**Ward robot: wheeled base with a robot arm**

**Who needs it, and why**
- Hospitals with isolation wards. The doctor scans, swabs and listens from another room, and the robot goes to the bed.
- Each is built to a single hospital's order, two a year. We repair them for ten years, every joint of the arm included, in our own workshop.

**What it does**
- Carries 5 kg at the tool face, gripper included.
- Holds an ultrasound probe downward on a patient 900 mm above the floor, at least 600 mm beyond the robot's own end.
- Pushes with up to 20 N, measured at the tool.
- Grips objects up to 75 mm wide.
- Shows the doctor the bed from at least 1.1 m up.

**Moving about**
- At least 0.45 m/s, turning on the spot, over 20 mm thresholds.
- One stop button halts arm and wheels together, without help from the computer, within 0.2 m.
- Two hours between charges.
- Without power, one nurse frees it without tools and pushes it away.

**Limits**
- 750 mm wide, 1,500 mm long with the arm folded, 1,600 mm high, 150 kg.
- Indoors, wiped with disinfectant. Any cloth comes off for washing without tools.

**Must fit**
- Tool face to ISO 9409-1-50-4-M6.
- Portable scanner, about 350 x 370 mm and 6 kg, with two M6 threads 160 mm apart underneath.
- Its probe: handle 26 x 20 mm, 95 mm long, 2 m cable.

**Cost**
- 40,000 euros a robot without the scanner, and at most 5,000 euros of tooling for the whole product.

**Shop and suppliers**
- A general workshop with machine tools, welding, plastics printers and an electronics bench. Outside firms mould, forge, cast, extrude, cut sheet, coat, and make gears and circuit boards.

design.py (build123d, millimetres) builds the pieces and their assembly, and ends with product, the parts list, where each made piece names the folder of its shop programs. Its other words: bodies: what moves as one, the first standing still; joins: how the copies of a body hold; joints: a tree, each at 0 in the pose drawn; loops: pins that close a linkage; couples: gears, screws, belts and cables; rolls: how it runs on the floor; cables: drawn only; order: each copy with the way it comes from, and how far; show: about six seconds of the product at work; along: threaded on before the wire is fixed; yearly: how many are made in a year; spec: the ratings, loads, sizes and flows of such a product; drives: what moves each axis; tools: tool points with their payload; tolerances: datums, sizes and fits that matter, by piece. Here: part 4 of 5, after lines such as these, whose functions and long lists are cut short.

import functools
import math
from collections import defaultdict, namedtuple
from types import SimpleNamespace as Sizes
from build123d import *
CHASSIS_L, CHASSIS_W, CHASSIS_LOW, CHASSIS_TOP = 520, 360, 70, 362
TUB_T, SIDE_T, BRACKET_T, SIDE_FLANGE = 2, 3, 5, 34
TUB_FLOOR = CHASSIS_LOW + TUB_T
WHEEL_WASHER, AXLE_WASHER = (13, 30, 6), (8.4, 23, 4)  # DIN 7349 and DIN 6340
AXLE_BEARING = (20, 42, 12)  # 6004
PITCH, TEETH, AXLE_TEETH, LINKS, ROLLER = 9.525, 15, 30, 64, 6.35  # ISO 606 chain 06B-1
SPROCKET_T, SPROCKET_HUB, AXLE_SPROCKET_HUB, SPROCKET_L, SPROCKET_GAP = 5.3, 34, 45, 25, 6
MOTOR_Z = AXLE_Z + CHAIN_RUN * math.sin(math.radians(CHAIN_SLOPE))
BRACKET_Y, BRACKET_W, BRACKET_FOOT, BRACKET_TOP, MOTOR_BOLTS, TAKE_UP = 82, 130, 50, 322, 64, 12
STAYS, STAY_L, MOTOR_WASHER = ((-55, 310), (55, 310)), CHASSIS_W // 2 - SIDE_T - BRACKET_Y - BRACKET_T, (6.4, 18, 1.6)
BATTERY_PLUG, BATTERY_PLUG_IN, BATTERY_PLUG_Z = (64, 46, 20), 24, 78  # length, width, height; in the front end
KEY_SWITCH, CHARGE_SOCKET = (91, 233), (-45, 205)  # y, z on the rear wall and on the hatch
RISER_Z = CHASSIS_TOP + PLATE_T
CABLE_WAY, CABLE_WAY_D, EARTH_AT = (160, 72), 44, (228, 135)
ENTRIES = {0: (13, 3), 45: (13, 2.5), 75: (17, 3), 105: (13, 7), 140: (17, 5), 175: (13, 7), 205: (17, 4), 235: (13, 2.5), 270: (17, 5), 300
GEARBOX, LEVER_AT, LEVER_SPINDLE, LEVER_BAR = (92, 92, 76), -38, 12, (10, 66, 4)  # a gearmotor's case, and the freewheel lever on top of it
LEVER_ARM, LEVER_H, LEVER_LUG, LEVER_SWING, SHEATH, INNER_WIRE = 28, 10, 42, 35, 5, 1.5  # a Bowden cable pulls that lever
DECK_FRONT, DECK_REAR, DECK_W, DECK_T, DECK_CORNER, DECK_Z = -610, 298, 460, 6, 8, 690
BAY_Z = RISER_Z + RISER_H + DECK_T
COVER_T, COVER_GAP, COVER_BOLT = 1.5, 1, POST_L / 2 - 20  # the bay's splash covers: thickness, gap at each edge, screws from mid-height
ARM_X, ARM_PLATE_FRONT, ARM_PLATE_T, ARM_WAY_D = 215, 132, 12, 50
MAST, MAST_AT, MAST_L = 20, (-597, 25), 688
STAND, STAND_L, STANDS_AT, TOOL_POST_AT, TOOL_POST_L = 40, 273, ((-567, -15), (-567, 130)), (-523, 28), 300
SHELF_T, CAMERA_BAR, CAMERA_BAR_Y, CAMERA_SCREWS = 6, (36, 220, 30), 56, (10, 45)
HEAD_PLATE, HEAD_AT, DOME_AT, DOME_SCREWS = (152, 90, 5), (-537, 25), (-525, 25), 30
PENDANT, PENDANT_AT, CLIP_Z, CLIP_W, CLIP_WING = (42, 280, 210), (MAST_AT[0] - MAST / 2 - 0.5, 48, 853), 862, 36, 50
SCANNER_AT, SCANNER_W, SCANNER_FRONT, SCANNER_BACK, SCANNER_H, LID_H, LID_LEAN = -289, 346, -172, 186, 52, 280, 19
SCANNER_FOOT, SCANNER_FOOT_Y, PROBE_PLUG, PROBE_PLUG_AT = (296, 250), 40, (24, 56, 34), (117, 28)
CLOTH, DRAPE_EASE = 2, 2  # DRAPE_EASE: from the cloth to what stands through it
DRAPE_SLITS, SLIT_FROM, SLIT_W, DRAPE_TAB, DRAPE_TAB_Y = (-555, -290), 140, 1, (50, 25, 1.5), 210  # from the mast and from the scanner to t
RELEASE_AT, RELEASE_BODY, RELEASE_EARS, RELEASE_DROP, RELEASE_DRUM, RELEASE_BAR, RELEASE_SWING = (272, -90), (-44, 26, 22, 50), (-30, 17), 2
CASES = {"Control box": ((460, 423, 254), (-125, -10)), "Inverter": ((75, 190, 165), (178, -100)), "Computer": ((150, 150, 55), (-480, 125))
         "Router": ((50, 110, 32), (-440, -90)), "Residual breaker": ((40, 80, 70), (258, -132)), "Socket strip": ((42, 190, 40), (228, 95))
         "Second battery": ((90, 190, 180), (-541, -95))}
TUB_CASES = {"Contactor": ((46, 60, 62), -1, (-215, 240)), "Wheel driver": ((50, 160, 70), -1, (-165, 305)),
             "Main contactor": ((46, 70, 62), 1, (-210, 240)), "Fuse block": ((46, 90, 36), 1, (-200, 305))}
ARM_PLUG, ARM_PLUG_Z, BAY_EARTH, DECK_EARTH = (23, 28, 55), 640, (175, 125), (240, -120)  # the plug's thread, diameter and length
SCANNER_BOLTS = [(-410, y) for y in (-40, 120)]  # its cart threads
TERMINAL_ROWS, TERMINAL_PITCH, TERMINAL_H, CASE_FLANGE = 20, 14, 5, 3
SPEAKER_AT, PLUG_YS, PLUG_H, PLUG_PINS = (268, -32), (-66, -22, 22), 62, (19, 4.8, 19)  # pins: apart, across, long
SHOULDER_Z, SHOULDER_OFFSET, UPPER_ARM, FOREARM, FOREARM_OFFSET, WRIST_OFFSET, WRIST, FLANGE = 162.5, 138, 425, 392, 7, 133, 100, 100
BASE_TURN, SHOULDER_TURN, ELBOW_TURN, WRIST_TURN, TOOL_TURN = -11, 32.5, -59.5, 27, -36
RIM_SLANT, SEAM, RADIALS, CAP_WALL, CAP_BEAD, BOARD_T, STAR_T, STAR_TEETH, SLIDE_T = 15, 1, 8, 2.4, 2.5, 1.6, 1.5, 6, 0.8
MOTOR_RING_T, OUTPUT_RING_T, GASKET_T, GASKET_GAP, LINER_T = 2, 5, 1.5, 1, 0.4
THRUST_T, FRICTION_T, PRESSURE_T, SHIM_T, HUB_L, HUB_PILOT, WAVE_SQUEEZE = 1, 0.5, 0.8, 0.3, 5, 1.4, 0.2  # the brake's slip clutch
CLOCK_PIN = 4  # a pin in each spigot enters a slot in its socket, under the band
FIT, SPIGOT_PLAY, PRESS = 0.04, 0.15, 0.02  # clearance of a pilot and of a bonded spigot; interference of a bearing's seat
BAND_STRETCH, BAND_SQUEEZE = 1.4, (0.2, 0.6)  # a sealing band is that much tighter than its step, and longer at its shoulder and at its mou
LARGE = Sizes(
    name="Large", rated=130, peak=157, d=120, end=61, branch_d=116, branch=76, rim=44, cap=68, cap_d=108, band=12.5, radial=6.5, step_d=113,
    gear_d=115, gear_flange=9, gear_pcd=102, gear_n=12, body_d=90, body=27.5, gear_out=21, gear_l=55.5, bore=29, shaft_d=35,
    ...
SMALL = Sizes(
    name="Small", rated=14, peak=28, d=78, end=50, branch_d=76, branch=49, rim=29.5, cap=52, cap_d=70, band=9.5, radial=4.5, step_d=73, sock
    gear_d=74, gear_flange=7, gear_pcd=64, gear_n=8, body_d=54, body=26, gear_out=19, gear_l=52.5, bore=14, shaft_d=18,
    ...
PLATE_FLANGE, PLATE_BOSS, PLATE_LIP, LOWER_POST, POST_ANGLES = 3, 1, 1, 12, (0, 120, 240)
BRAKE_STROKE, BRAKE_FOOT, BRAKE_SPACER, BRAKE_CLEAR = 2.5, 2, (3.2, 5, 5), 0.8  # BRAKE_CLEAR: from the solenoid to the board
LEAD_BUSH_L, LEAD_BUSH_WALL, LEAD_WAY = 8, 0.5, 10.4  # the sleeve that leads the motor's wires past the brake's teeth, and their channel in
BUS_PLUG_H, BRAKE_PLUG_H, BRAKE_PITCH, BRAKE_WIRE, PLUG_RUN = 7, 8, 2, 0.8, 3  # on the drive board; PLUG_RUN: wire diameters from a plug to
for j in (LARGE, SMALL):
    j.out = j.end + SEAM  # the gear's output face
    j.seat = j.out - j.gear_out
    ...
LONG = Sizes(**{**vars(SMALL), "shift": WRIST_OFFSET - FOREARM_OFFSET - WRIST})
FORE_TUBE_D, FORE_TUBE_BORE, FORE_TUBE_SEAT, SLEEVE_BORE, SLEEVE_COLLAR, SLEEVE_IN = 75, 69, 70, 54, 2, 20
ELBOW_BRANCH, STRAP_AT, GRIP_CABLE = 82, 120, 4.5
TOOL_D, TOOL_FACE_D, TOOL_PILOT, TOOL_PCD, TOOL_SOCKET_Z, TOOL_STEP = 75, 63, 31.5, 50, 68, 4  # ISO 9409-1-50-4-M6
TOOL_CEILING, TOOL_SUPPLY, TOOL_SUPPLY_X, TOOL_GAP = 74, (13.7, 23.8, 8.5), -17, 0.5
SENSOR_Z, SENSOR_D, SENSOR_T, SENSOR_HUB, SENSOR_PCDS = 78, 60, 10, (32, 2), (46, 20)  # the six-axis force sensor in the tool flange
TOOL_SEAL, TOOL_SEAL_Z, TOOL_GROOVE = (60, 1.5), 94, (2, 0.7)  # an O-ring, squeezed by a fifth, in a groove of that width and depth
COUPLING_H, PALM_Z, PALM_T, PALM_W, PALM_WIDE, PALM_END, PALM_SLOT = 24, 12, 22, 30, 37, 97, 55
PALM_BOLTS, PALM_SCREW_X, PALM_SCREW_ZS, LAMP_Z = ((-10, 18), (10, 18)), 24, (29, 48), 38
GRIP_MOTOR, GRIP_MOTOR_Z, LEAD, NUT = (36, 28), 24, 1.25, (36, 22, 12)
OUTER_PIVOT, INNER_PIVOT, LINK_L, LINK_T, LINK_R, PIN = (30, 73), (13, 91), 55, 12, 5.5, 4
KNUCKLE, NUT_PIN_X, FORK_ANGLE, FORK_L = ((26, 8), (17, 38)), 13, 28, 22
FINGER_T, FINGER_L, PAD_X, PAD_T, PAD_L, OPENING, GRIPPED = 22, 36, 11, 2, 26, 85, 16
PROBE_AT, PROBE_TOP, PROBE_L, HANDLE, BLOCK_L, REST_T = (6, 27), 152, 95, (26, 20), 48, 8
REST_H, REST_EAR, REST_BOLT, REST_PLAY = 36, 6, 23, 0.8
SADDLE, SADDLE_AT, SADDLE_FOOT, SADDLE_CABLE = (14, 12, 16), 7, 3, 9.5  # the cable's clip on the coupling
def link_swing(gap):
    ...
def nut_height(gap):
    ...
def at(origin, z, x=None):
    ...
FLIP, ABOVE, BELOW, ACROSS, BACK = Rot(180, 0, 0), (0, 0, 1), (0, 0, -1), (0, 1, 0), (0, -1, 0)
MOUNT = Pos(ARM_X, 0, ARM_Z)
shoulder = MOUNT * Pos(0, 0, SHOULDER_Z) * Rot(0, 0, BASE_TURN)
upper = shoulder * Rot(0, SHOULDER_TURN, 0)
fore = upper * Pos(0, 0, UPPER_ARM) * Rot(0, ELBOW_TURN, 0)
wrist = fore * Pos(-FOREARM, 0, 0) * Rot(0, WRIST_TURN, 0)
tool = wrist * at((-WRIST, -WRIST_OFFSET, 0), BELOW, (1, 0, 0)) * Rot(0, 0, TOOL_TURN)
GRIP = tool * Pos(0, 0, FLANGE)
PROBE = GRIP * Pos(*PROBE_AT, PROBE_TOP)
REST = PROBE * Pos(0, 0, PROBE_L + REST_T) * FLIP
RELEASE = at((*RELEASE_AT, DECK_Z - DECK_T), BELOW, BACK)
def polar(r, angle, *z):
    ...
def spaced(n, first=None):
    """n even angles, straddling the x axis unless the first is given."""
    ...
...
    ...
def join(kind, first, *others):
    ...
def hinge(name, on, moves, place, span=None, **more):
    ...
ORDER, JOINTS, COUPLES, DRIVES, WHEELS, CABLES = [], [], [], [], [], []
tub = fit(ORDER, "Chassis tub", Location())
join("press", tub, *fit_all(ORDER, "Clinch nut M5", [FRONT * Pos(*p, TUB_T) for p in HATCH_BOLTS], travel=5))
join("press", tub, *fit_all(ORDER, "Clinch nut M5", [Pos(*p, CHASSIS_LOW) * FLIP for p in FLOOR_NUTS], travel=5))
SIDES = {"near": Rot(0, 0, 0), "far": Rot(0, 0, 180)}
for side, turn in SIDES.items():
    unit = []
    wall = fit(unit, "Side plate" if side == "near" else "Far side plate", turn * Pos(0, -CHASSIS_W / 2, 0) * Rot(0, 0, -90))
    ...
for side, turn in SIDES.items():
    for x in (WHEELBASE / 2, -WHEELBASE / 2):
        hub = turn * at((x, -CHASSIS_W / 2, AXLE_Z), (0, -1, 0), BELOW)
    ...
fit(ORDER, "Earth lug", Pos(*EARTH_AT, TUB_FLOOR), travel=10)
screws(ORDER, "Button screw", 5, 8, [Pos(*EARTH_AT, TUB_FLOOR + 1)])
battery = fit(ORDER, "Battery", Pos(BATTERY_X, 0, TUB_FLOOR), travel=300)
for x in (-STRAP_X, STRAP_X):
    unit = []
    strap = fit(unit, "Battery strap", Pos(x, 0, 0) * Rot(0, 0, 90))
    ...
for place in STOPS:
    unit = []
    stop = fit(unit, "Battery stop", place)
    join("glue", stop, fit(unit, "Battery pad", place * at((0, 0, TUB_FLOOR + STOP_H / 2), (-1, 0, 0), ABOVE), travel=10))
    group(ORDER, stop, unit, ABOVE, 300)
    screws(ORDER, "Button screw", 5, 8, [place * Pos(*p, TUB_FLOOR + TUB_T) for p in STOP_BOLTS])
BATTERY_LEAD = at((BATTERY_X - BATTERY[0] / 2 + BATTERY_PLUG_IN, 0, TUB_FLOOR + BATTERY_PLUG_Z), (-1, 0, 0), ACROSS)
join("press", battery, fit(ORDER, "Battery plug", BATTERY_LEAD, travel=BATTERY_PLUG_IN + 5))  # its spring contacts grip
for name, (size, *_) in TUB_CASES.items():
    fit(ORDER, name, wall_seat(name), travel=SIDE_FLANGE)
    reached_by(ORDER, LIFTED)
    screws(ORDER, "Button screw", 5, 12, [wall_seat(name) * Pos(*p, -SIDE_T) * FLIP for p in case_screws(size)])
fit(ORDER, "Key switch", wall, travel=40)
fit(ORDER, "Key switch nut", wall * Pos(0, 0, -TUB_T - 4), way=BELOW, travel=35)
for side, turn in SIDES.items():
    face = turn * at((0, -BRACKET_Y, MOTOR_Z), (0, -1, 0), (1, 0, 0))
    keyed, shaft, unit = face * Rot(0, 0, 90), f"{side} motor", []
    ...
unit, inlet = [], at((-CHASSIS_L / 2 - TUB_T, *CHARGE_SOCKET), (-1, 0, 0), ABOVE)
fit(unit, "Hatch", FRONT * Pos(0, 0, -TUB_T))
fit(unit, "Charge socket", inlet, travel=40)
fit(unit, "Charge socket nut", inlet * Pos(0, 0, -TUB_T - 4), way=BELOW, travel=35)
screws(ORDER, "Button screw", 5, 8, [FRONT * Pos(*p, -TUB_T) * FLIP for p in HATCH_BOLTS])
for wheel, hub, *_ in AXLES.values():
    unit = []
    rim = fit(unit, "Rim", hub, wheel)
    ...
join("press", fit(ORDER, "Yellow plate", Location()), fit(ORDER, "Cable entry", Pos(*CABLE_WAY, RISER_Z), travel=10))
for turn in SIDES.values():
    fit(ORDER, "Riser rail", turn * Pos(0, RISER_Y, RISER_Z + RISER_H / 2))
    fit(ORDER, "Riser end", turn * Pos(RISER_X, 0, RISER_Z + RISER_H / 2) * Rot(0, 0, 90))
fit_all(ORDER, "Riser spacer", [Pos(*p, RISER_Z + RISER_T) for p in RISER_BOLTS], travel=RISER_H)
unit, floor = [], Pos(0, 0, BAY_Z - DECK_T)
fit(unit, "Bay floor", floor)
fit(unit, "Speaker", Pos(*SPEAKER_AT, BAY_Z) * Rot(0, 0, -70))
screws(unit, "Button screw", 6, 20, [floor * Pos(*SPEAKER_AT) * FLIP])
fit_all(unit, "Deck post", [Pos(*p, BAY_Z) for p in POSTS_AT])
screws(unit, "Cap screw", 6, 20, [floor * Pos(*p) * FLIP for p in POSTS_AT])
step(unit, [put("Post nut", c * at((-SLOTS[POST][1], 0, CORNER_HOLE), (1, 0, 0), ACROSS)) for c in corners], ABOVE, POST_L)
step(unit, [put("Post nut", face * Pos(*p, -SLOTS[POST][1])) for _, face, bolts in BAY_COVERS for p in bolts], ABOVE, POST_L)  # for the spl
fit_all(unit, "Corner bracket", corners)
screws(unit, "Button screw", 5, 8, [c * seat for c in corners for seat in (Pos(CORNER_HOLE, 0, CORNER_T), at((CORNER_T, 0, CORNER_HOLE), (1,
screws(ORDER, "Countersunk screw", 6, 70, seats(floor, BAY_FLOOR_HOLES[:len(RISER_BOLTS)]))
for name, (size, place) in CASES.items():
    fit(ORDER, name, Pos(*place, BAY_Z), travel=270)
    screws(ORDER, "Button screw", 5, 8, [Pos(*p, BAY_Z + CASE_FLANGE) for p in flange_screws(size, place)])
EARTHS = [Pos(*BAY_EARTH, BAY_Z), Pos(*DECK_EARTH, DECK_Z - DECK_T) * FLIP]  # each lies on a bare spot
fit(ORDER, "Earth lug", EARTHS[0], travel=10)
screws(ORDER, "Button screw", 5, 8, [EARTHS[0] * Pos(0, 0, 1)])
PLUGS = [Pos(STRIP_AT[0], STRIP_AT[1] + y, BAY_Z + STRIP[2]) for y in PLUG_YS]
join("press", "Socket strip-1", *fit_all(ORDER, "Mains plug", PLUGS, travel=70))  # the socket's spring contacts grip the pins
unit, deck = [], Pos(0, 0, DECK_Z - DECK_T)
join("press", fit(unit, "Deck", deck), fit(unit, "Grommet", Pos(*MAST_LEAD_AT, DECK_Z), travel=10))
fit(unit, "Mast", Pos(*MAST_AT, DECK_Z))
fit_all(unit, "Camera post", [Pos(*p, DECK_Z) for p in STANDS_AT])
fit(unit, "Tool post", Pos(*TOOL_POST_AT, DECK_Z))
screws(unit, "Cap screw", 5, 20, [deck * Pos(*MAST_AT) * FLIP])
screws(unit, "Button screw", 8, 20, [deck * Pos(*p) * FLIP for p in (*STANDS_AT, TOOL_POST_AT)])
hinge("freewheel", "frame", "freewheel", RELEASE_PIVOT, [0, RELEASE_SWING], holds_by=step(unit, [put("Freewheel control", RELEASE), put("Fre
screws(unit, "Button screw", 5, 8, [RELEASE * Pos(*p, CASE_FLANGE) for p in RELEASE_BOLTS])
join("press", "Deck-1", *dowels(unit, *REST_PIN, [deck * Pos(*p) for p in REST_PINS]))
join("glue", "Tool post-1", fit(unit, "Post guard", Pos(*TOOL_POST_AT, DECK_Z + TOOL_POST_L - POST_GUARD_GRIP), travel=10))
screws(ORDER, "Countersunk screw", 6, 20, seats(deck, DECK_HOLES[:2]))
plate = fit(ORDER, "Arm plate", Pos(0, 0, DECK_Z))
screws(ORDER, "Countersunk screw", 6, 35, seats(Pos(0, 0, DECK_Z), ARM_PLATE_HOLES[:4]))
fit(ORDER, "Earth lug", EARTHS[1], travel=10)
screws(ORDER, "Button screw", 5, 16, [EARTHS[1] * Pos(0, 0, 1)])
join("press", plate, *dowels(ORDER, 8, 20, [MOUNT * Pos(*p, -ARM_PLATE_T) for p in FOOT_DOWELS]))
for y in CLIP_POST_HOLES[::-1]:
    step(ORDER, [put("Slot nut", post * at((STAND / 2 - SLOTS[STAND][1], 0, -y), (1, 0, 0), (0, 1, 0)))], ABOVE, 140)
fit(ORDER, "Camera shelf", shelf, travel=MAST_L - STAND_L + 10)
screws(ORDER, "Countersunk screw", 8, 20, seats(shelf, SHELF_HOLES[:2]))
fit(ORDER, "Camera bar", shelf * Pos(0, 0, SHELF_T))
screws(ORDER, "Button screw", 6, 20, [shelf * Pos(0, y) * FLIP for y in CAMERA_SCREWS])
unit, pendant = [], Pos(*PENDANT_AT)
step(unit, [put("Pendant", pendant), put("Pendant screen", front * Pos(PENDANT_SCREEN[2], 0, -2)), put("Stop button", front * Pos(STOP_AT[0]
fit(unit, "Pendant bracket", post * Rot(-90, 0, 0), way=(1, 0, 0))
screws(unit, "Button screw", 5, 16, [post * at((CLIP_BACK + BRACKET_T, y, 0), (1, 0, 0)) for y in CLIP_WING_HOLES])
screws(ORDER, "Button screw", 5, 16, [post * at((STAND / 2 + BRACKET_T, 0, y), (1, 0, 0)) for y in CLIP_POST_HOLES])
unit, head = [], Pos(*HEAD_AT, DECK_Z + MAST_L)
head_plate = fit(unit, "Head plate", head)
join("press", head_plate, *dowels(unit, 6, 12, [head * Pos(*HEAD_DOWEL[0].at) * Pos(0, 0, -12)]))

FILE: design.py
screws(ORDER, "Button screw", 5, 20, seats(head, HEAD_HOLES[:1]))
DOME = Pos(*DOME_AT, DECK_Z + MAST_L)
step(ORDER, [put("Dome camera", DOME), put("Dome lens", DOME)], BELOW, 40)
screws(ORDER, "Button screw", 5, 16, seats(head, HEAD_HOLES[1:]))
for turn in SIDES.values():
    join("glue", head_plate, fit(ORDER, "Edge guard", head * turn * Pos(HEAD_PLATE[0] / 2, 0), way=(1, 0, 0), travel=20))
SCANNER = Pos(SCANNER_AT, 0, DECK_Z + CLOTH)
step(ORDER, [put("Scanner", SCANNER), put("Scanner lid", SCANNER), put("Scanner screen", SCANNER * LID.location * Pos(0, SCREEN[2], -2))], ABOVE, 60)
screws(ORDER, "Button screw", 6, 20, [deck * Pos(*p) * FLIP for p in SCANNER_BOLTS])

# The probe stands in its rest
fit(ORDER, "Probe rest", REST)
screws(ORDER, "Button screw", 5, 12, [REST * Pos(0, y, REST_EAR) for y in (-REST_BOLT, REST_BOLT)])
unit = []
join("glue", fit(unit, "Probe", PROBE, "probe"), fit(unit, "Grip block", PROBE, "probe", BELOW, 50))
group(ORDER, "probe", unit, ABOVE, 40)

# Arm: each module's frame on its housing's side, and on its output's side with x toward the clocking pin
LINKS_OF_ARM = ["frame", "shoulder", "upper arm", "forearm", "wrist 1", "wrist 2", "tool"]
MODULES = [("base", LARGE, shoulder * at((0, 0, 0), BELOW, BACK), MOUNT * at((0, 0, SHOULDER_Z), BELOW, (1, 0, 0))),
           ("shoulder", LARGE, upper * at((0, -SHOULDER_OFFSET, 0), ACROSS, ABOVE), shoulder * at((0, -SHOULDER_OFFSET, 0), ACROSS, ABOVE)),
           ("elbow", LARGE, upper * at((0, -SHOULDER_OFFSET, UPPER_ARM), ACROSS, BELOW), fore * at((0, -SHOULDER_OFFSET, 0), ACROSS, (-1, 0, 0))),
           ("wrist 1", LONG, fore * at((-FOREARM, -FOREARM_OFFSET, 0), BACK, (1, 0, 0)), wrist * at((0, -FOREARM_OFFSET, 0), BACK, (1, 0, 0))),
           ("wrist 2", SMALL, wrist * at((0, -WRIST_OFFSET, 0), (-1, 0, 0), ACROSS), wrist * at((0, -WRIST_OFFSET, 0), (-1, 0, 0), ABOVE)),
           ("wrist 3", SMALL, wrist * at((-WRIST, -WRIST_OFFSET, 0), BELOW, (1, 0, 0)), tool * Rot(0, 0, TOOL_SOCKET_TURN))]
RATIO, ARM = 100, []
ELBOW_RANGE = [90 - ELBOW_TURN + side * 165 for side in (-1, 1)]  # the joint turns 360 each way, but the wrist meets the shoulder just past 165 from straight


def clock_pin(steps, j, place, hole, body):
    """It stands out of its spigot as far as the socket's wall is thick."""
    return dowels(steps, CLOCK_PIN, j.pin, [place * at(Vector(hole.at) + Vector(hole.along) * j.pin_depth, -Vector(hole.along))], body)[0]

def build_module(k):
    """One joint, built aside up to its board. With the encoder ring's set screw and the flange's screws out, flange and tube draw out together."""
    name, j, frame, turned = MODULES[k]
    on, moves = LINKS_OF_ARM[k:k + 2]
    case, out, rotor, size = *((moves, on) if k < 2 else (on, moves)), name + " rotor", j.name
    inside, outside, unit = frame * Pos(0, 0, j.shift), turned * Pos(0, 0, j.shift), []
    level = lambda z, place=inside: place * Pos(0, 0, z)
    housing = fit(unit, "Long housing" if j.shift else size + " housing", frame, case)
    stator = fit(unit, size + " stator", level(j.stack_top - j.stack), case, travel=90)
    gear = step(unit, [put(size + " gear case", level(j.seat), case), put(size + " gear output", level(j.seat, outside), out), put(size + " gear input", level(j.seat), rotor)], heading(frame), 60)
    screws(unit, "Cap screw", j.screw, j.gear_screw, [inside * Pos(*polar(j.gear_pcd / 2, a, j.seat + j.gear_flange)) for a in spaced(j.gear_n)], case)
    spindle = []
    shaft = fit(spindle, size + " rotor shaft", inside, rotor)
    magnets = fit(spindle, size + " rotor", level(j.stack_top - j.stack), rotor, BELOW, 40)
    steady = step(spindle, [put(size + " tube bearing outer", level(tube_bearing_at(j)), rotor), put(size + " tube bearing inner", level(tube_bearing_at(j)), out)], heading(frame, BELOW), 20)
    rear = step(spindle, [put(size + " rotor bearing outer", level(j.rear - j.bearing[2]), case), put(size + " rotor bearing inner", level(j.rear - j.bearing[2]), rotor)], heading(frame, BELOW), 20)
    group(unit, rotor, spindle, heading(frame, BELOW), 100)
    fit(unit, size + " preload washer", level(j.lip - WAVE_SQUEEZE / 2), case, BELOW, 40)
    plate = fit(unit, size + " end plate", inside, case, BELOW, 70)
    bush = fit(unit, "Lead bush" if j is LARGE else "Small lead bush", inside * Pos(*end_plate_holes(j)[-1].at[:2], j.shelf) * FLIP, case, travel=20)
    fit_all(unit, f"Standoff {LOWER_POST}", [inside * Pos(*polar(j.post_r, a, j.shelf - PLATE_FLANGE)) * FLIP for a in POST_ANGLES], case)
    clutch, star, lined = [], name + " brake ring", []
    hub = fit(clutch, size + " brake hub", inside, rotor)
    motor_ring = fit(clutch, size + " motor encoder ring", level(motor_ring_seat(j) - MOTOR_RING_T), rotor, BELOW, 10)
    fit(clutch, size + " brake shim", level(j.spring), rotor, travel=10)
    fit(clutch, size + " wave spring", level(j.spring + SHIM_T - WAVE_SQUEEZE / 2), rotor, travel=10)
    pressure = fit(clutch, size + " pressure plate", level(j.pressure), rotor, travel=10)
    ring = fit(lined, size + " brake ring", level(j.star), star)
    linings = [fit(lined, size + " friction washer", level(z), star, way, 10) for z, way in ((j.star - FRICTION_T, BELOW), (j.star + STAR_T, ABOVE))]
    join("glue", ring, *linings)
    group(clutch, star, lined, heading(frame), 10)
    fit(clutch, size + " thrust plate", level(j.tail - THRUST_T), rotor, travel=10)
    group(unit, name + " clutch", clutch, heading(frame, BELOW), 50)
    screws(unit, "Cap screw", 3, j.rotor_screw, [inside * Pos(*polar(j.in_pcd / 2, a, j.hub)) * FLIP for a in spaced(6, 0)], rotor)
    output = []
    flange = fit(output, size + " output flange", outside, out)
    tube = fit(output, size + " cable tube", level(j.tube_end, outside), out, BELOW, 20)
    liner = fit(output, size + " tube liner", level(j.tube_end, outside), out, travel=140)
    fit(output, size + " slide ring", level(j.end, outside), out, travel=20)
    clock = clock_pin(output, j, outside, pin_hole(j, j.out + j.radial)[0], out)
    group(unit, name + " output", output, heading(frame), 130)
    screws(unit, "Cap screw", j.screw, j.out_screw, seats(outside, output_holes(j)), out)
    brake = inside * Rot(0, 0, -j.brake_angle) * Pos(j.brake_r, 0, j.shelf - PLATE_FLANGE - BRAKE_SPACER[2]) * FLIP
    pin, ears = brake * Pos(0, 0, j.brake_pin[1]) * FLIP, [brake * Pos(p) for p in solenoid_ears(j)]
    fit_all(unit, "Solenoid spacer", [ear * Pos(0, 0, -BRAKE_SPACER[2]) for ear in ears], case)
    solenoid = step(unit, [put(size + " brake solenoid", brake, case), put(size + " brake pin", pin, name + " brake")], heading(brake), 40)
    screws(unit, "Button screw", 3, 16, [ear * Pos(0, 0, BRAKE_FOOT) for ear in ears], case)
    fit(unit, size + " drive board", level(j.board) * FLIP, case, travel=50)
    fit_all(unit, f"Standoff {j.post + j.shift}", [inside * Pos(*polar(j.post_r, a, j.board - BOARD_T)) * FLIP for a in POST_ANGLES], case)
    encoder = []
    fit(encoder, size + " output encoder ring", level(j.tube_end, outside), out)
    screws(encoder, "Set screw", 2, 5, [outside * at((j.tube_bearing[0] / 2 - FIT / 4 + 5, 0, j.tube_end + 2), (1, 0, 0))], out)
    group(unit, name + " encoder", encoder, heading(frame, BELOW), 20)
    gasket = fit(unit, size + " cap gasket", frame * rim_plane(j).location, case, travel=30)
    for pair in ((housing, stator), (shaft, magnets), (flange, tube), (hub, motor_ring), (housing, gasket)):
        join("glue", *pair)
    for pair in ((plate, bush), (shaft, rear[1]), (shaft, steady[0]), (tube, liner), (flange, clock)):
        join("press", *pair)
    hinge(name, on, moves, frame * (FLIP if k < 2 else Location()), ELBOW_RANGE if name == "elbow" else [-360, 360])
    hinge(rotor, case, rotor, frame)
    hinge(star, rotor, star, frame, holds_by=[pressure, linings[0]])
    JOINTS.append({"name": name + " brake", "type": "slide", "on": case, "moves": name + " brake", "at": point(pin, 0, 0, 0), "axis": heading(pin), "range": [0, BRAKE_STROKE], "holds_by": solenoid})  # the coil holds it back; its spring throws it between the teeth
    COUPLES.append({"follows": rotor, "drive": name, "ratio": -RATIO, "between": [gear[2], gear[1]], "unit": True})
    DRIVES.append({"joint": name, "by": [stator, magnets], "rated": j.rated, "peak": j.peak, "speed": 180, "brake": True})
    return unit


def close_socket(j, mouth, body):
    """The screws round a socket, and the band that is stretched over them."""
    screws(ARM, "Countersunk screw", j.screw, j.radial_screw, seats(mouth, socket_holes(j, Plane.XY)), body)
    ARM.append({"put": [put(j.name + " band", mouth * Pos(0, 0, -j.band - BAND_SQUEEZE[0]), body)], "in_place": "opened"})


def mouth_of(k):
    return MODULES[k][2] * branch_face(MODULES[k][1].branch).location


fit(ARM, "Foot", MOUNT)
group(ARM, "base joint", build_module(0), ABOVE, 30)
close_socket(LARGE, MOUNT * FOOT_MOUTH.location, "frame")
group(ARM, "shoulder joint", build_module(1), heading(mouth_of(0)), 30)
close_socket(LARGE, mouth_of(0), "shoulder")
unit, place = [], upper * Pos(0, -SHOULDER_OFFSET, UPPER_ARM / 2)
join("press", fit(unit, "Upper tube", place, "upper arm"), *[clock_pin(unit, LARGE, place, hole, "upper arm") for hole in UPPER_TUBE_PINS])
group(ARM, "upper tube", unit, heading(place), 30)
close_socket(LARGE, mouth_of(1), "upper arm")
group(ARM, "elbow joint", build_module(2), heading(mouth_of(1)), 30)
close_socket(LARGE, mouth_of(2), "upper arm")
elbow = fore * at((0, -FOREARM_OFFSET, 0), ACROSS, (-1, 0, 0))
fit(ARM, "Elbow", elbow, "forearm", travel=30)
close_socket(LARGE, elbow * ELBOW_MOUTH.location, "forearm")
unit, elbow_mouth = [], elbow * ELBOW_END.location
place = elbow_mouth * Pos(0, 0, SLEEVE_COLLAR)
tube = fit(unit, "Forearm tube", place, "forearm")
for mouth, hole in zip((elbow_mouth, mouth_of(3)), FORE_TUBE_PINS):
    sleeve = fit(unit, "Tube sleeve", mouth, "forearm", BELOW, 30)
    join("glue", tube, sleeve)
    join("press", tube, *dowels(unit, CLOCK_PIN, SLEEVE_PIN_L, [place * at(Vector(hole.at) - (SLEEVE_PIN_L + 0.1, 0, 0), (1, 0, 0))], "forearm"))
    join("press", sleeve, clock_pin(unit, SMALL, mouth, SLEEVE_PINS[0], "forearm"))
STRAP = elbow * at((STRAP_AT, 0, 0), (1, 0, 0), (0, -1, 0))
unit.append({"put": [put("Cable strap", STRAP, "forearm")], "in_place": "tied"})
join("tie", "Forearm tube-1", "Cable strap-1")
group(ARM, "forearm tube", unit, heading(elbow_mouth), 15)
close_socket(SMALL, elbow_mouth, "forearm")
for k in (3, 4, 5):
    group(ARM, MODULES[k][0] + " joint", build_module(k), heading(mouth_of(k), BELOW), 15)
    close_socket(SMALL, mouth_of(k), LINKS_OF_ARM[k])
unit, SOCKET = [], MODULES[5][3]
sensor, sensing = SOCKET * Pos(0, 0, SENSOR_Z), []
flange = fit(unit, "Tool flange", SOCKET, "tool")
join("glue", fit(sensing, "Force sensor", sensor, "tool"), *dowels(sensing, *SENSOR_PIN, [sensor * at(Vector(h.at) + Vector(h.along) * h.depth, -Vector(h.along)) for h in SENSOR_PINS], "tool"))
fit(sensing, "Tool plate", tool, "tool", travel=10)
screws(sensing, "Countersunk screw", 4, 10, seats(tool, TOOL_PLATE_HOLES), "tool")
sensing.append({"put": [put("Tool seal", tool * Pos(0, 0, TOOL_SEAL_Z), "tool")], "in_place": "opened"})
group(unit, "force sensor", sensing, heading(tool), 25)
screws(unit, "Cap screw", 4, 10, [SOCKET * Pos(*h.at[:2], TOOL_CEILING) * FLIP for h in BULKHEAD_HOLES[:4]], "tool")
join("glue", flange, fit(unit, "Tool supply", SOCKET * Pos(TOOL_SUPPLY_X, 0, TOOL_CEILING), "tool", BELOW, 40))
fit(unit, "Tool socket", SOCKET * at((TOOL_D / 2 - SPOT_FACE[1], 0, TOOL_SOCKET_Z), (1, 0, 0)), "tool", travel=10)
group(ARM, "tool flange", unit, heading(tool), 15)
close_socket(SMALL, SOCKET * TOOL_MOUTH.location, "tool")
for k, (name, j, frame, _) in enumerate(MODULES):
    body = LINKS_OF_ARM[k + (k < 2)]
    fit(ARM, j.name + " cap", frame, body, BELOW, 45)
    screws(ARM, "Button screw", 3, 8, [frame * Pos(*polar(j.post_r, a, j.boss - 2)) * FLIP for a in POST_ANGLES], body)
    ARM[-1]["travel"] = 20
    if name in ("base", "wrist 2"):
        reached_by(ARM, heading(frame, (0, -300, 0)))
MASK = MODULES[2][2] * Pos(LARGE.d / 50, 0, -LARGE.cap) * FLIP
join("tie", "Large cap-3", fit(ARM, "Mask", MASK, "upper arm"))

# Gripper
swing, unit = link_swing(GRIPPED), []
dowels(ARM, *TOOL_PIN, [GRIP * Pos(*TOOL_DOWEL, -TOOL_PIN_DEPTH)], "tool")
fit(unit, "Coupling", GRIP, "tool")
SADDLE_SEAT = GRIP * at(SADDLE_HOLES[0].at, (-1, 0, 0), ABOVE)
fit(unit, "Cable clip", SADDLE_SEAT, "tool", travel=10)
screws(unit, "Button screw", 3, 8, [SADDLE_SEAT * Pos(0, 0, SADDLE_FOOT)], "tool")
group(ARM, "coupling", unit, heading(GRIP), 15)
screws(ARM, "Cap screw", 6, 12, seats(GRIP, COUPLING_HOLES), "tool")
works, LOOPS, nut = [], [], GRIP * Pos(0, 0, nut_height(GRIPPED))
shell = fit(works, "Palm shell", GRIP * Rot(0, 0, 180), "tool")
unit = []
servo = step(unit, [put("Grip motor", GRIP * Pos(0, 0, GRIP_MOTOR_Z), "tool"), put("Lead screw", GRIP * Pos(0, 0, GRIP_MOTOR_Z), "lead screw")], heading(GRIP), 40)
slider = fit(unit, "Grip nut", nut, "grip nut", travel=30)
join("press", slider, *dowels(unit, PIN, NUT[1], [nut * at((x, -NUT[1] / 2, 0), ACROSS) for x in (-NUT_PIN_X, NUT_PIN_X)], "grip nut"))
for side, turn in (("right", Rot(0, 0, 0)), ("left", Rot(0, 0, 180))):
    flat = lambda xz, angle=0: GRIP * turn * at((xz[0], 0, xz[1]), BACK, (1, 0, 0)) * Rot(0, 0, -angle)
    outer, inner, hand = flat(OUTER_PIVOT, swing), flat(INNER_PIVOT, swing), []
    tip = inner * Pos(0, LINK_L) * Rot(0, 0, swing)
    finger = fit(hand, "Finger", tip, side + " finger")
    join("glue", finger, fit(hand, "Finger pad", tip * at((PAD_T - PAD_X, FINGER_L - PAD_L / 2 - 0.5, 0), (-1, 0, 0), ABOVE), side + " finger", travel=5))
    fit(hand, "Inner link", inner, side + " inner link", (0, -1, 0), 30)
    fit(hand, "Outer link", outer, side + " outer link", (1, 0, 0), 30)
    join("press", finger, *dowels(hand, PIN, FINGER_T, [tip * Pos(*p, -FINGER_T / 2) for p in ((0, 0), HEEL)], side + " finger"))
    group(unit, side + " finger", hand, heading(outer * Rot(0, 0, FORK_ANGLE), (1, 0, 0)), 40)
    hinge(side + " outer link", "tool", side + " outer link", outer)
    hinge(side + " inner link", "tool", side + " inner link", inner)
    hinge(side + " finger", side + " inner link", side + " finger", tip)
    LOOPS += [{"between": [side + " outer link", side + " finger"], "at": point(tip, *HEEL, 0), "axis": heading(tip)},
              {"between": [side + " outer link", "grip nut"], "type": "slot", "at": point(nut * turn, NUT_PIN_X, 0, 0), "axis": heading(tip), "along": heading(outer * Rot(0, 0, FORK_ANGLE), (1, 0, 0))}]
group(works, "linkage", unit, heading(GRIP, ACROSS), 40)
dowels(works, PIN, 30, [GRIP * at((way * x, -15, z), ACROSS) for x, z in (OUTER_PIVOT, INNER_PIVOT) for way in (-1, 1)], "tool")
shell = fit(works, "Palm shell", GRIP, "tool", ACROSS, 30)
screws(works, "Cap screw", 3, 25, [s for turn in SIDES.values() for s in seats(GRIP * turn, PALM_OUTER_HOLES[:2])], "tool")
join("glue", shell, fit(works, "Lamp", GRIP * at((PALM_SCREW_X, PALM_T, LAMP_Z), ACROSS), "tool", travel=10))
group(ARM, "gripper", works, heading(GRIP), 15)
screws(ARM, "Cap screw", 4, 16, seats(GRIP, CHEEK_HOLES[-1] + CHEEK_HOLES[1]), "tool")
STROKE = [round(nut_height(gap) - nut_height(GRIPPED), 2) for gap in (0.4, OPENING)]
JOINTS.append({"name": "grip", "type": "slide", "on": "tool", "moves": "grip nut", "at": point(nut, 0, 0, 0), "axis": heading(GRIP), "range": STROKE})
hinge("lead screw", "tool", "lead screw", GRIP, [round(s / LEAD * -360) for s in STROKE[::-1]])
COUPLES.append({"follows": "grip", "drive": "lead screw", "ratio": -LEAD / 360, "between": [slider, servo[1]]})
DRIVES.append({"joint": "lead screw", "by": servo, "rated": 0.3, "peak": 0.85, "speed": 4100, "brake": False})  # 56 to 160 N a finger; the screw locks itself
group(ORDER, "arm", ARM, ABOVE, 60)
for seat, (x, y) in zip(seats(MOUNT, FOOT_HOLES), FOOT_BOLTS):
    screws(ORDER, "Cap screw", 8, 25, [seat])
    reached_by(ORDER, (round(x), round(y), 0))
ARM_LEAD = Pos(*CASES["Control box"][1], BAY_Z) * ARM_SOCKET
fit(ORDER, "Arm plug", ARM_LEAD, travel=15)

# The bay's splash covers, once all in it is plugged in
for cover, face, bolts in BAY_COVERS:
    fit(ORDER, cover, face, travel=40)
    screws(ORDER, "Button screw", 5, 8, [face * Pos(*p, COVER_T) for p in bolts])

# The drape goes on last, and comes off first
drape = put("Drape", Location())
ORDER.append({"put": [drape], "in_place": "opened"})
join("rests", drape, "Deck-1")
join("sew", drape, *fit_all(ORDER, "Drape tab", [Pos(x, DRAPE_TAB_Y, DECK_Z + CLOTH) for x in DRAPE_SLITS], travel=5))

LIFT, CLEAR_OF_REST = {"shoulder": -3.4, "elbow": 4.4, "wrist 1": 7.8}, {"shoulder": 0, "elbow": 25, "wrist 1": 25}
JOINTS.append({"name": "probe", "type": "slide", "on": "tool", "moves": "probe", "at": point(PROBE, 0, 0, 0), "axis": heading(GRIP), "range": [0, 35], "after": CLEAR_OF_REST, "comes_out": True,
               "holds_by": ["Finger pad-1", "Grip block-1"]})


# ---- Cables
def lay(d, finish, *corners, bend=None):
    """A dressed cable along corners (a point of the frame, or body and point), bent at that radius, or at four diameters, where there is room."""
    bodies, points = zip(*[(c[0], Vector(c[1])) if len(tuple(c)) == 2 else ("frame", Vector(c)) for c in corners])
    legs = [b - a for a, b in zip(points, points[1:])]
    ways = [leg.normalized() for leg in legs]
    wanted = [0] + [(bend or 4 * d) * math.tan(math.radians(a.get_angle(b)) / 2) for a, b in zip(ways, ways[1:])] + [0]
    share = [min(1, leg.length / (a + b + 0.01)) for leg, a, b in zip(legs, wanted, wanted[1:])]
    stations = [(bodies[0], points[0], ways[0])]
    for k in range(1, len(legs)):
        back = wanted[k] * min(share[k - 1], share[k])
        stations += [(bodies[k], points[k] - ways[k - 1] * back, ways[k - 1]), (bodies[k], points[k] + ways[k] * back, ways[k])]
    stations.append((bodies[-1], points[-1], ways[-1]))
    string(d, finish, stations[:1] + [b for a, b in zip(stations, stations[1:]) if (b[1] - a[1]).length > 0.1])


def hang(d, finish, *through):
    """A cable that hangs in free curves through points (body, point, and the way that it runs where it is held)."""
    points = [Vector(t[1]) for t in through]
    legs = [(b - a).normalized() for a, b in zip(points, points[1:])]
    string(d, finish, [(t[0], p, (Vector(t[2]) if len(t) > 2 else a + b).normalized()) for t, p, a, b in zip(through, points, legs[:1] + legs, legs + legs[-1:])])


def string(d, finish, stations):
    CABLES.append({"d": d, "finish": finish, "through": [[body, [round(v, 2) for v in p], [round(v, 4) for v in way]] for body, p, way in stations]})


def on(body, *points):
    return [(body, p) for p in points]


RED_WIRE, BLACK_WIRE, GREY_WIRE, WHITE_WIRE = "red plastic", "black rubber", "grey plastic", "white plastic"
HARNESS = {-1: RED_WIRE, 0: BLACK_WIRE, 1: GREY_WIRE}  # 48 V, ground and the bus, side by side


def board_of(k):
    """A joint's sizes, the body of its housing, and the frames of the housing and of the board."""
    _, j, frame, _ = MODULES[k]
    return j, LINKS_OF_ARM[k + (k < 2)], frame, frame * Pos(0, 0, j.shift + j.board) * FLIP


def side_plug(j, port, aside, d):
    """A wire's way out of a plug that lies on the board: its end, and the corner where it turns up or down"""
    (x, y), way = port
    corner = Vector(x, y) + polar(aside, way + 90)
    return corner - polar(PLUG_RUN * d + j.plug_in, way), corner


def tube_leg(k, wire):
    """From a joint's board through its hollow shaft, where the three lie in a triangle"""
    j, case, frame, board = board_of(k)
    end, corner = [Vector(j.bus_ports[1])] * 2 if wire == 1 else side_plug(j, j.tube_port, -(wire + 0.5) * j.power_pitch * j.plus_side, j.wire)
    seat = polar(0.65 * j.bus, math.degrees(math.atan2(*j.tube_port[0][::-1])) + 60 + 120 * wire)
    start = [(end.X, end.Y, BOARD_T + BUS_PLUG_H)] if wire == 1 else [(p.X, p.Y, BOARD_T + j.plug_z) for p in (end, corner)]
    top = j.loop + 2.7 * (j is LARGE and wire < 0)
    return (on(case, *[point(board, *p) for p in (*start, (corner.X, corner.Y, top), (*seat, top))])
            + on(LINKS_OF_ARM[k + (k > 1)], point(board, *seat, j.board - j.out - (j.socket_depth - 2) * (k == 5))))


def branch_leg(k, wire):
    """From a joint's board down through a notch in its edge, and along the slot to the branch"""
    j, case, frame, board = board_of(k)
    if wire == 1:
        corner = Vector(j.branch_port[0][0] + 0.7, -j.branch_port[0][1])
        start = [(*j.bus_ports[0], BOARD_T + BUS_PLUG_H), (*j.bus_ports[0], j.loop), (corner.X, corner.Y, j.loop), (corner.X, corner.Y, 0)]
    else:
        end, corner = side_plug(j, j.branch_port, -(wire + 0.5) * j.power_pitch, j.wire)
        start = [(p.X, p.Y, BOARD_T + j.plug_z) for p in (end, corner)]
    row, slot = wire * (j.bus + 0.1), j.edge_r + 0.5
    if j.shift:  # the branch lies right under this board
        return on(case, *[point(board, *p) for p in (*start[:3], (slot, 0.7 * corner.Y, -5 - (j.wire + 0.4) * (wire < 0)))], point(frame, j.branch + 10, row, 0))
    past_plate = [(slot - 2, corner.Y, -LOWER_POST + 5), (slot, 0.4 * corner.Y - 0.6 * row, -LOWER_POST - 1)][j is LARGE:]
    return on(case, *[point(board, *p) for p in start + past_plate], point(frame, slot, row, 0))


BOX_SIZE, BOX_AT = CASES["Control box"]
BOX_FRONT, BOX_REAR = BOX_AT[0] - BOX_SIZE[0] / 2, BOX_AT[0] + BOX_SIZE[0] / 2
SUPPLY_TOP, SOCKET_BACK = TOOL_CEILING - TOOL_SUPPLY[2], TOOL_D / 2 - SPOT_FACE[1] - 7
for wire, colour in HARNESS.items():
    row, (large, small) = wire * (LARGE.wire + 0.2), (j.bus if wire == 1 else j.wire for j in (LARGE, SMALL))
    down = tube_leg(0, wire)
    x, y, _ = down[-1][1]
    lay(large, colour, *down, *[(u, y, ARM_PLUG_Z + ARM_X - x) for u in (x, BOX_REAR + ARM_PLUG[2])])
    lay(large, colour, *branch_leg(0, wire), *tube_leg(1, wire)[::-1])
    lay(large, colour, *branch_leg(1, wire), ("upper arm", point(upper, 0, 2 * row - SHOULDER_OFFSET, UPPER_ARM / 2)), *branch_leg(2, wire)[::-1])  # with a half twist
    lay(small, colour, *tube_leg(2, wire), ("forearm", point(elbow, 0, row, 0)), *branch_leg(3, wire)[::-1])
    for k in (3, 4):
        lay(small, colour, *tube_leg(k, wire), *branch_leg(k + 1, wire)[::-1])
    y = wire * (SMALL.wire + 0.2)
    if wire == 1:  # the bus goes to the force sensor, and on from there to the tool socket
        lay(small, colour, *tube_leg(5, wire), ("tool", point(SOCKET, 0, 2.5, SENSOR_Z)))
        lay(1.2, colour, *on("tool", *[point(SOCKET, *p) for p in ((3, 0, SENSOR_Z), (3, 0, TOOL_SOCKET_Z - 2), (SOCKET_BACK, 0, TOOL_SOCKET_Z - 2))]))
    else:
        lay(small, colour, *tube_leg(5, wire), *on("tool", *[point(SOCKET, x, 2 * y - 3, SUPPLY_TOP + 2.5) for x in (0, TOOL_SUPPLY_X + TOOL_SUPPLY[0] / 2)]))
        lay(1.2, colour, *on("tool", *[point(SOCKET, *p) for p in ((TOOL_SUPPLY_X + TOOL_SUPPLY[0] / 2, 7 + y, TOOL_SOCKET_Z + 1), (10, 7 + y, TOOL_SOCKET_Z + 1), (22, y + 0.9, TOOL_SOCKET_Z + 1), (SOCKET_BACK, y + 0.9, TOOL_SOCKET_Z + 1))]))
        lay(1.2, colour, *on("tool", *[point(SOCKET, *p) for p in ((TOOL_SUPPLY_X + TOOL_SUPPLY[0] / 2, y + 0.9, TOOL_SOCKET_Z + 3), (-3, y + 0.9, TOOL_SOCKET_Z + 3), (-3, y + 0.9, SENSOR_Z))]))
for k in range(len(MODULES)):  # three phases rise through their sleeve and a notch in the board's edge, and the brake's two leads run round over the board, to their plugs
    j, case, _, board = board_of(k)
    coils, d = j.board - j.stack_top + j.stack + 1.2 + j.phase_wire / 2, j.phase_wire
    for n, colour in enumerate(("yellow plastic", "green plastic", "blue plastic"), -1):
        (end, spread), (_, corner) = (side_plug(j, motor_port(j), n * pitch, d) for pitch in (j.phase_pitch, d + 0.3))
        coil = Vector(polar(j.winding_d / 2 - 1.2, j.lead_angle)) + polar(n * (d + 0.3), j.lead_angle + 90)
        bush = Vector(polar(j.lead_r, j.lead_angle)) + polar(0.6 * d, j.lead_angle + 120 * n)
        way = [(coil, coils), (bush, coils), (bush, LEAD_BUSH_L - PLATE_FLANGE - LOWER_POST + 1), (corner, -1), (corner, BOARD_T + j.phase_z),
               (spread + polar(-PLUG_RUN * d * 0.8, motor_port(j)[1]), BOARD_T + j.phase_z), (end, BOARD_T + j.phase_z)]
        lay(d, colour, *on(case, *[point(board, p.X, p.Y, z) for p, z in way]))
    (r, angle), top = j.brake_port, BOARD_T + BRAKE_PLUG_H
    for n, colour in ((-0.5, RED_WIRE), (0.5, BLACK_WIRE)):
        coil, plug = Vector(polar(r + n, j.brake_angle)), Vector(polar(r, angle)) + polar(n * BRAKE_PITCH, angle + 90)
        run = [coil + polar(j.coil[1] / 2 + more, j.brake_angle + 90) for more in (0, 3)] + [Vector(polar(r + n, a)) for a in range(j.brake_angle + 50, angle - 15, 20)] + [plug]
        lay(BRAKE_WIRE, colour, *on(case, *[point(board, p.X, p.Y, top + 2.3 + n) for p in run], point(board, plug.X, plug.Y, top)))
for x, colour in ((-0.8, RED_WIRE), (0.8, BLACK_WIRE)):
    lay(0.8, colour, *on("tool", point(GRIP, PALM_SCREW_X + x, 5, LAMP_Z), point(GRIP, PALM_SCREW_X + x, PALM_T - 8, LAMP_Z)))


def terminal(case, row, k, y):
    """A terminal of a case on a side plate, in its upper (1) or lower row and counted from the front, and the corner in front of it."""
    size, side, (x, z) = TUB_CASES[case]
    x, z = x + (k - (size[1] // 16 - 1) / 2) * TERMINAL_PITCH, z + row * TERMINAL_ROWS / 2
    return [(x, side * (CHASSIS_W / 2 - SIDE_T - size[2] - TERMINAL_H), z), (x, y, z)]


def lid(case, x, y, rise):
    """A socket on the top of a case in the bay, and the corner over it."""
    size, place = CASES[case]
    return [(place[0] + x, place[1] + y, z) for z in (BAY_Z + size[2], rise)]


def riser(angle, top):
    """Up from the chassis into the bay."""
    return [tuple(Vector(*CABLE_WAY, z) + polar(ENTRIES[angle][0], angle, 0)) for z in (OVER_STAYS, top)]


def duct(z):
    """Forward along the far side of the control box."""
    return [(BOX_REAR + 25, DECK_W / 2 - 17, z), (BOX_FRONT - 25, DECK_W / 2 - 17, z)]


def inverter(x, z, y, case="Inverter"):
    """A terminal in the far end of the inverter, or of the second battery, and the corner in front of it."""
    size, place = CASES[case]
    return [(place[0] + x, place[1] + size[1] / 2, z), (place[0] + x, y, z)]


# In the chassis. The main contactor's lower row is the battery's side; the fuse block's upper row is plus, its lower row minus. Long runs are tied to the stays.
OVER_STAYS, KEY_BACK, INLET_BACK, EARTH_WIRE = STAYS[0][1] + 10, CHASSIS_L / 2 - 34, 34 - TUB_T - CHASSIS_L / 2, "#9fb41e plastic"
POLES = [[point(BATTERY_LEAD, side * BATTERY_PLUG[1] / 4, 0, BATTERY_PLUG[0] + run) for run in (0, 46 - 14 * (side < 0))] for side in (1, -1)]
lay(7, RED_WIRE, *POLES[0], (POLES[0][1][0], 80, POLES[0][1][2]), *terminal("Main contactor", -1, 0, 80)[::-1])
lay(7, BLACK_WIRE, *POLES[1], (-217, -11, 192), (-247, 30, 192), (-247, 96, 200), (-247, 96, 280), *terminal("Fuse block", -1, 0, 105)[::-1])
lay(7, RED_WIRE, *terminal("Main contactor", 1, 0, 82), *terminal("Fuse block", 1, 0, 82)[::-1])
lay(6, RED_WIRE, *terminal("Fuse block", 1, 1, 20), (-214, -50, 300), *terminal("Contactor", -1, 1, -50)[::-1])
lay(6, RED_WIRE, *terminal("Contactor", 1, 0, -78), *terminal("Wheel driver", -1, 0, -78)[::-1])
lay(6, BLACK_WIRE, *terminal("Fuse block", -1, 2, 90), (-200, 60, 305), (-200, -20, 305), *terminal("Wheel driver", -1, 2, -60)[::-1])
for way, (d, x, r, rise), (row, k) in ((-1, (8, 150, 38, 325), (1, 6)), (-1, (4, 188, 33, 315), (1, 3)), (-1, (4, 226, 22, 327), (1, 0)),  # armature, brake, encoder
                                       (1, (8, 150, 38, 325), (1, 9)), (1, (4, 188, 33, 335), (1, 8)), (1, (4, 226, 22, 342), (1, 7))):
    out, end = terminal("Wheel driver", row, k, -70 + 8 * (9 - k) * (way > 0)), (way * x, -way * (BRACKET_Y - 41))
    lay(d, BLACK_WIRE, *out, *[(out[1][0] + 40, out[1][1], rise)] * (way > 0), (*end, rise), (*end, MOTOR_Z + 6 + r))
for (case, k, out), y, x, colour in ((("Main contactor", 1, 88), 3, -203, RED_WIRE), (("Fuse block", 3, 100), -3, -186, BLACK_WIRE)):  # the charger's leads, with slack for the hatch
    lead, y = terminal(case, -1, k, out), y + CHARGE_SOCKET[0]
    lay(4, colour, *lead, (lead[1][0], out - 2, 199), (x, y, 199), (x - 12, y, CHARGE_SOCKET[1]), (INLET_BACK, y, CHARGE_SOCKET[1]))
for row, y in ((-1, 5), (1, -5)):
    lead = terminal("Main contactor", row, 3, 88 + y)
    lay(2.5, RED_WIRE, *lead, (*lead[1][:2], 275), (-150, 92 + y, 280), (-120, 125 + y, 290), (-80, 130 + y, OVER_STAYS - 3), (150, 130 + y, OVER_STAYS - 3), (200, 105 + y, 290), *[(x, KEY_SWITCH[0] + y, KEY_SWITCH[1]) for x in (205, KEY_BACK)])
lay(2.5, BLACK_WIRE, *terminal("Main contactor", 1, 1, 97), *terminal("Fuse block", -1, 1, 97)[::-1])
lay(2.5, RED_WIRE, *terminal("Fuse block", 1, 2, 112), (-150, 112, 345), (120, 112, 345), *[(x, y, max(z, 345)) for x, y, z in riser(45, 470)], (165, 105, 470), (BOX_REAR, 105, 470))
lay(2.5, RED_WIRE, *terminal("Contactor", 1, 2, -40), (-192, -30, 345), (120, 58, 345), *[(x, y, max(z, 345)) for x, y, z in riser(235, 460)], (BOX_REAR, 40, 460))
lay(2.5, BLACK_WIRE, *terminal("Contactor", -1, 2, -92), (-186, -92, 240), *terminal("Wheel driver", -1, 3, -92)[::-1])
# The stop circuit: the safety relay's undelayed outputs, two pairs in one cable, go straight to the wheel driver; the contactor's mirror contact answers by a pair of its own
lay(4, "yellow plastic", *terminal("Wheel driver", -1, 1, -84), (-214, -84, 352), (60, 20, 352), (110, 50, 335), *[(x, y, max(z, 335)) for x, y, z in riser(205, 445)], (BOX_REAR, 65, 445))
lay(3, GREY_WIRE, *terminal("Contactor", 1, 1, -92), (-215, -92, 275), (-150, -30, 275), (-100, 70, 335), (110, 100, 335), *[(x, y, max(z, 335)) for x, y, z in riser(75, 440)], (150, 120, 445), (BOX_REAR, 120, 445))
for row, y, angle, x, colour in ((1, 102, 175, -30, RED_WIRE), (-1, 112, 105, -15, BLACK_WIRE)):
    lay(7, colour, *terminal("Fuse block", row, 4, y), (-110, y, OVER_STAYS), (70, y, OVER_STAYS), *riser(angle, 540 - 8 * row), *inverter(x, 540 - 8 * row, 25)[::-1])
lay(4, GREY_WIRE, *terminal("Wheel driver", -1, 9, -60), (-90, 0, OVER_STAYS), *riser(300, 500), (BOX_REAR + 25, 45, 500), *duct(500), *lid("Computer", 55, 40, 500)[::-1])

# The second battery: its plus goes to the main contactor's battery side, its minus to the inverter's minus
lay(5, RED_WIRE, *terminal("Main contactor", -1, 2, 86), (-180, 86, 212), (-105, 86, 212), (-105, 86, 328), (70, 86, 328), *[(x, y, max(z, 328)) for x, y, z in riser(140, 530)],
    (BOX_REAR + 25, 120, 530), *duct(530), *inverter(15, 530, 25, "Second battery")[::-1])
lay(5, BLACK_WIRE, *inverter(-15, 515, 25), (180, 50, 515), (182, 115, 515), (BOX_REAR + 25, 170, 515), *duct(515), *inverter(-15, 515, 25, "Second battery")[::-1])

# Earth: from the inverter to studs of their own in the chassis, in the bay floor, and through the deck into the arm plate
lay(3, EARTH_WIRE, *[(EARTH_AT[0], EARTH_AT[1] - y, z) for y, z in ((16, TUB_FLOOR + 2.5), (30, TUB_FLOOR + 2.5), (18, 260))], *riser(0, 490), *inverter(0, 490, 25)[::-1])
lay(3, EARTH_WIRE, *[point(EARTHS[0], 0, -y, 2.5) for y in (16, 26)], (186, 70, 480), *inverter(8, 490, 25)[::-1])
lay(3, EARTH_WIRE, *[point(EARTHS[1], 0, -y, 2.5) for y in (16, 30)], *lid("Inverter", 25, 30, 640)[::-1])

# In the bay
lay(7, BLACK_WIRE, *lid("Inverter", 15, -50, 615), *lid("Residual breaker", 0, -18, 615)[::-1])
lay(7, BLACK_WIRE, *lid("Residual breaker", 0, 22, 560), (240, -40, 560), *lid("Socket strip", 0, -88, 560)[::-1])
CORDS = [[point(plug, 0, 0, z) for z in (PLUG_H, PLUG_H + rise)] for plug, rise in zip(PLUGS, (85, 75, 65))]
lay(7, BLACK_WIRE, *CORDS[0], (BOX_REAR, CORDS[0][1][1], CORDS[0][1][2]))
for cord, y, end in zip(CORDS[1:], (110, 130), (("Router", 0, 30), ("Computer", 20, 50))):
    lay(6, BLACK_WIRE, *cord, (BOX_REAR + 25, y, cord[1][2]), *duct(cord[1][2]), *lid(*end, cord[1][2])[::-1])
lay(5, GREY_WIRE, *lid("Router", -15, 40, 515), *lid("Computer", 25, -55, 515)[::-1])
lay(5, GREY_WIRE, *lid("Computer", 50, -40, 525), (BOX_FRONT, 85, 525))
lay(3, BLACK_WIRE, *[(x, SPEAKER_AT[1], BAY_Z + 12) for x in (SPEAKER_AT[0] - 28, 226)], (226, -12, 470), (205, 8, 476), (BOX_REAR + 25, 10, 476), duct(476)[0], duct(490)[1], *lid("Computer", 62, 25, 490)[::-1])

# The freewheel cables: each inner wire runs from the handle's drum to a gearmotor's lever, in a sheath that is seated at both ends
FREEWHEEL_WAYS = {"near": (330, (202, 62)), "far": (270, (198, 42))}  # the place in the cable entry, and where each rises through the bay
for (side, (angle, up)), lever, (y, z) in zip(FREEWHEEL_WAYS.items(), PLACES["Freewheel lever"], RELEASE_WIRES):
    eye, seat = Vector(lever.position) + (0, -LEVER_ARM, LEVER_H), Vector(point(RELEASE, RELEASE_BODY[0] + 8, y, z))
    (x, y_up, _), top = riser(angle, BAY_Z)
    way = [(x, eye.Y, eye.Z), *[(x, y_up, eye.Z)] * (side == "near"), (x, y_up, RISER_Z - 20), top, (*up, 475), (*up, seat.Z), (seat.X, up[1], seat.Z)]
    lay(SHEATH, BLACK_WIRE, eye + (LEVER_LUG, 0, 0), *way, seat, bend=8 * SHEATH)
    lay(INNER_WIRE, "steel", (side + " freewheel", eye + (LEVER_BAR[0] / 2, 0, 0)), *way, ("freewheel", point(RELEASE, 0, y, z)), bend=8 * SHEATH)
lay(3, GREY_WIRE, *[point(RELEASE, RELEASE_BODY[0] - run, 0, RELEASE_DROP) for run in (0, 16)], (BOX_REAR, RELEASE_AT[1] - RELEASE_BODY[0] + 16, DECK_Z - DECK_T - RELEASE_DROP))  # the handle's switch

# Down from the mast through the deck, hidden behind the posts
MAST_WAY = [Vector(*MAST_LEAD_AT) + polar(7, a) for a in spaced(3)]
lay(4, BLACK_WIRE, *lid("Computer", *tuple(MAST_WAY[0] - CASES["Computer"][1])[:2], DECK_Z + STAND_L + 20), (STANDS_AT[0][0] + CAMERA_BAR[0] / 2, MAST_WAY[0].Y, DECK_Z + STAND_L + 20))
lay(7, GREY_WIRE, (PENDANT_AT[0], 75, PENDANT_AT[2] - 60), *[MAST_WAY[1] + (0, 0, z) for z in (PENDANT_AT[2] - 60, 630)], (BOX_FRONT, MAST_WAY[1].Y, 630))
hang(3, WHITE_WIRE, ("frame", point(DOME, -51, 0, -33), (-1, 0, -1.5)), *on("frame", (-580, 28, 1305), (-575, 33, 1248), (-570, 70, 1181), (-560, 92, 1100), (-541, 117, 1000), (-522, 110, 880)),
     *[("frame", MAST_WAY[2] + (0, 0, z), BELOW) for z in (DECK_Z + 20, BAY_Z + CASES["Computer"][0][2])])

# The gripper's cable hangs from a strap on the forearm, and its spare length lies in the bay
hang(GRIP_CABLE, BLACK_WIRE, *[("tool", point(GRIP, -PALM_SCREW_X, y, LAMP_Z), heading(GRIP, BACK)) for y in (-5, -PALM_T - 3)], *on("tool", point(GRIP, -39, -40, 42), point(GRIP, -50, -18, 42)),
     *[("tool", point(SADDLE_SEAT, side * SADDLE[2] / 2, 0, SADDLE_CABLE), heading(GRIP, BELOW)) for side in (1, -1)], *on("tool", point(GRIP, -46, -22, -30)),
     ("wrist 2", (-50, -25, 1025)), ("wrist 1", (25, 65, 1050)), *on("forearm", (130, 100, 1035), (225, 60, 1015), (275, 5, 1050)),
     ("forearm", point(STRAP, (FORE_TUBE_D + GRIP_CABLE) / 2 + 0.2, 0, 0), heading(STRAP, BELOW)), *on("forearm", (392, -28, 1116), (418, -15, 1066)), *on("shoulder", (442, 0, 962), (460, 0, 845)),
     *on("frame", (450, 0, 778), (420, 0, 727), (366, 0, 696), (305, -5, 675), (268, -5, 630), (266, 15, 540), (284, 35, 460), (292, 100, 426), (290, 160, 452), (288, 125, 482), (284, 75, 460), (281, 115, 426), (279, 172, 445), (274, 130, 492), (264, 60, 505), (225, 50, 565)),
     ("frame", (BOX_REAR, 50, 570), (-1, 0, 0)))
# The probe's cable is 2 m long, for the arm's whole reach. It hangs in a loop over the deck's edge, and its spare length lies loosely coiled on the drape
SPARE = [("frame", Vector(*SPARE_AT, DECK_Z + CLOTH + PROBE_CABLE / 2) + polar(SPARE_R, 180 - a, SPARE_PITCH * a / 360), polar(2 * math.pi * SPARE_R, 90 - a, SPARE_PITCH)) for a in range(0, 360 * SPARE_TURNS + 1, 90)]
hang(PROBE_CABLE, WHITE_WIRE, ("probe", point(PROBE, -PROBE_BOOT[1], 0, PROBE_L - PROBE_CABLE_Z), heading(PROBE, (-1, 0, 0))),
     *on("frame", (-80, -160, 723), (-107, -200, 722), (-148, -248, 698), (-184, -262, 643), (-170, -274, 566), (-97, -282, 531), (-39, -275, 566), (-25, -261, 634), (-38, -252, 690),
         (-50, -215, 715), (-58, -165, 708), (-62, -110, 700), (-30, -50, 698)), *SPARE, *on("frame", (-40, 112, 720)),
     ("frame", point(SCANNER, SCANNER_W / 2 + PROBE_PLUG[0], *PROBE_PLUG_AT), (-1, 0, 0)))
# The mask's elastic runs round the upper arm
hang(2, WHITE_WIRE, *on("upper arm", *[point(MASK, *p) for p in ((-10, 57, 9), (35, 55, -3), (78, 20, -8), (120, -28, -31), (148, -45, -68), (150, -25, -106), (140, 25, -106), (112, 47, -75),
                                                                 (80, 62, -55), (45, 62, -25), (20, 54, 5))]))


def copies(piece, shape):
    return [place * shape for place in PLACES[piece]]


if __name__ == "__main__":
    assembly = Compound(children=[
        *copies("Chassis tub", make_chassis_tub()),  # Chassis tub
        *copies("Clinch nut M5", make_clinch_nut(5)),  # Clinch nut M5
        *copies("Side plate", make_side_plate()),  # Side plate
        *copies("Far side plate", make_far_side_plate()),  # Far side plate
        *copies("Side cover", make_side_cover()),  # Side cover
        *copies("Clinch nut M6", make_clinch_nut(6)),  # Clinch nut M6
        *copies("Axle housing", make_axle_housing()),  # Axle housing
        *copies("Axle bearing outer", make_bearing_ring(AXLE_BEARING, False)),  # Axle bearing outer
        *copies("Axle bearing inner", make_bearing_ring(AXLE_BEARING, True)),  # Axle bearing inner
        *copies("Bearing spacer", make_bearing_spacer()),  # Bearing spacer
        *copies("Button screw M6x12", make_screw("Button screw", 6, 12)),  # Button screw M6x12
        *copies("Axle", make_axle()),  # Axle
        *copies("Sprocket spacer", make_sprocket_spacer()),  # Sprocket spacer
        *copies("Key", make_parallel_key_key()),  # Key
        *copies("Axle sprocket", make_sprocket(AXLE_TEETH, AXLE_SPROCKET_HUB, AXLE_GAP)),  # Axle sprocket
        *copies("Sprocket", make_sprocket(TEETH, SPROCKET_HUB, 0, SPROCKET_HOLES)),  # Sprocket
        *copies("Axle washer", make_ring(*AXLE_WASHER)),  # Axle washer
        *copies("Button screw M8x20", make_screw("Button screw", 8, 20)),  # Button screw M8x20
        *copies("Earth lug", make_earth_lug()),  # Earth lug
        *copies("Button screw M5x8", make_screw("Button screw", 5, 8)),  # Button screw M5x8
        *copies("Battery", make_battery()),  # Battery
        *copies("Battery plug", make_battery_plug()),  # Battery plug
        *copies("Battery strap", make_battery_strap()),  # Battery strap
        *copies("Battery pad", make_battery_pad()),  # Battery pad
        *copies("Battery stop", make_battery_stop()),  # Battery stop
        *copies("Wheel driver", make_tub_case(TUB_CASES["Wheel driver"][0])),  # Wheel driver
        *copies("Button screw M5x12", make_screw("Button screw", 5, 12)),  # Button screw M5x12
        *copies("Contactor", make_tub_case(TUB_CASES["Contactor"][0])),  # Contactor
        *copies("Main contactor", make_tub_case(TUB_CASES["Main contactor"][0])),  # Main contactor
        *copies("Fuse block", make_tub_case(TUB_CASES["Fuse block"][0])),  # Fuse block
        *copies("Key switch", make_panel_part(22, True)),  # Key switch
        *copies("Key switch nut", make_panel_nut(22)),  # Key switch nut
        *copies("Motor bracket", make_motor_bracket()),  # Motor bracket
        *copies("Gearmotor", make_gearmotor()),  # Gearmotor
        *copies("Gearmotor shaft", make_gearmotor_shaft()),  # Gearmotor shaft
        *copies("Freewheel lever", make_freewheel_lever()),  # Freewheel lever
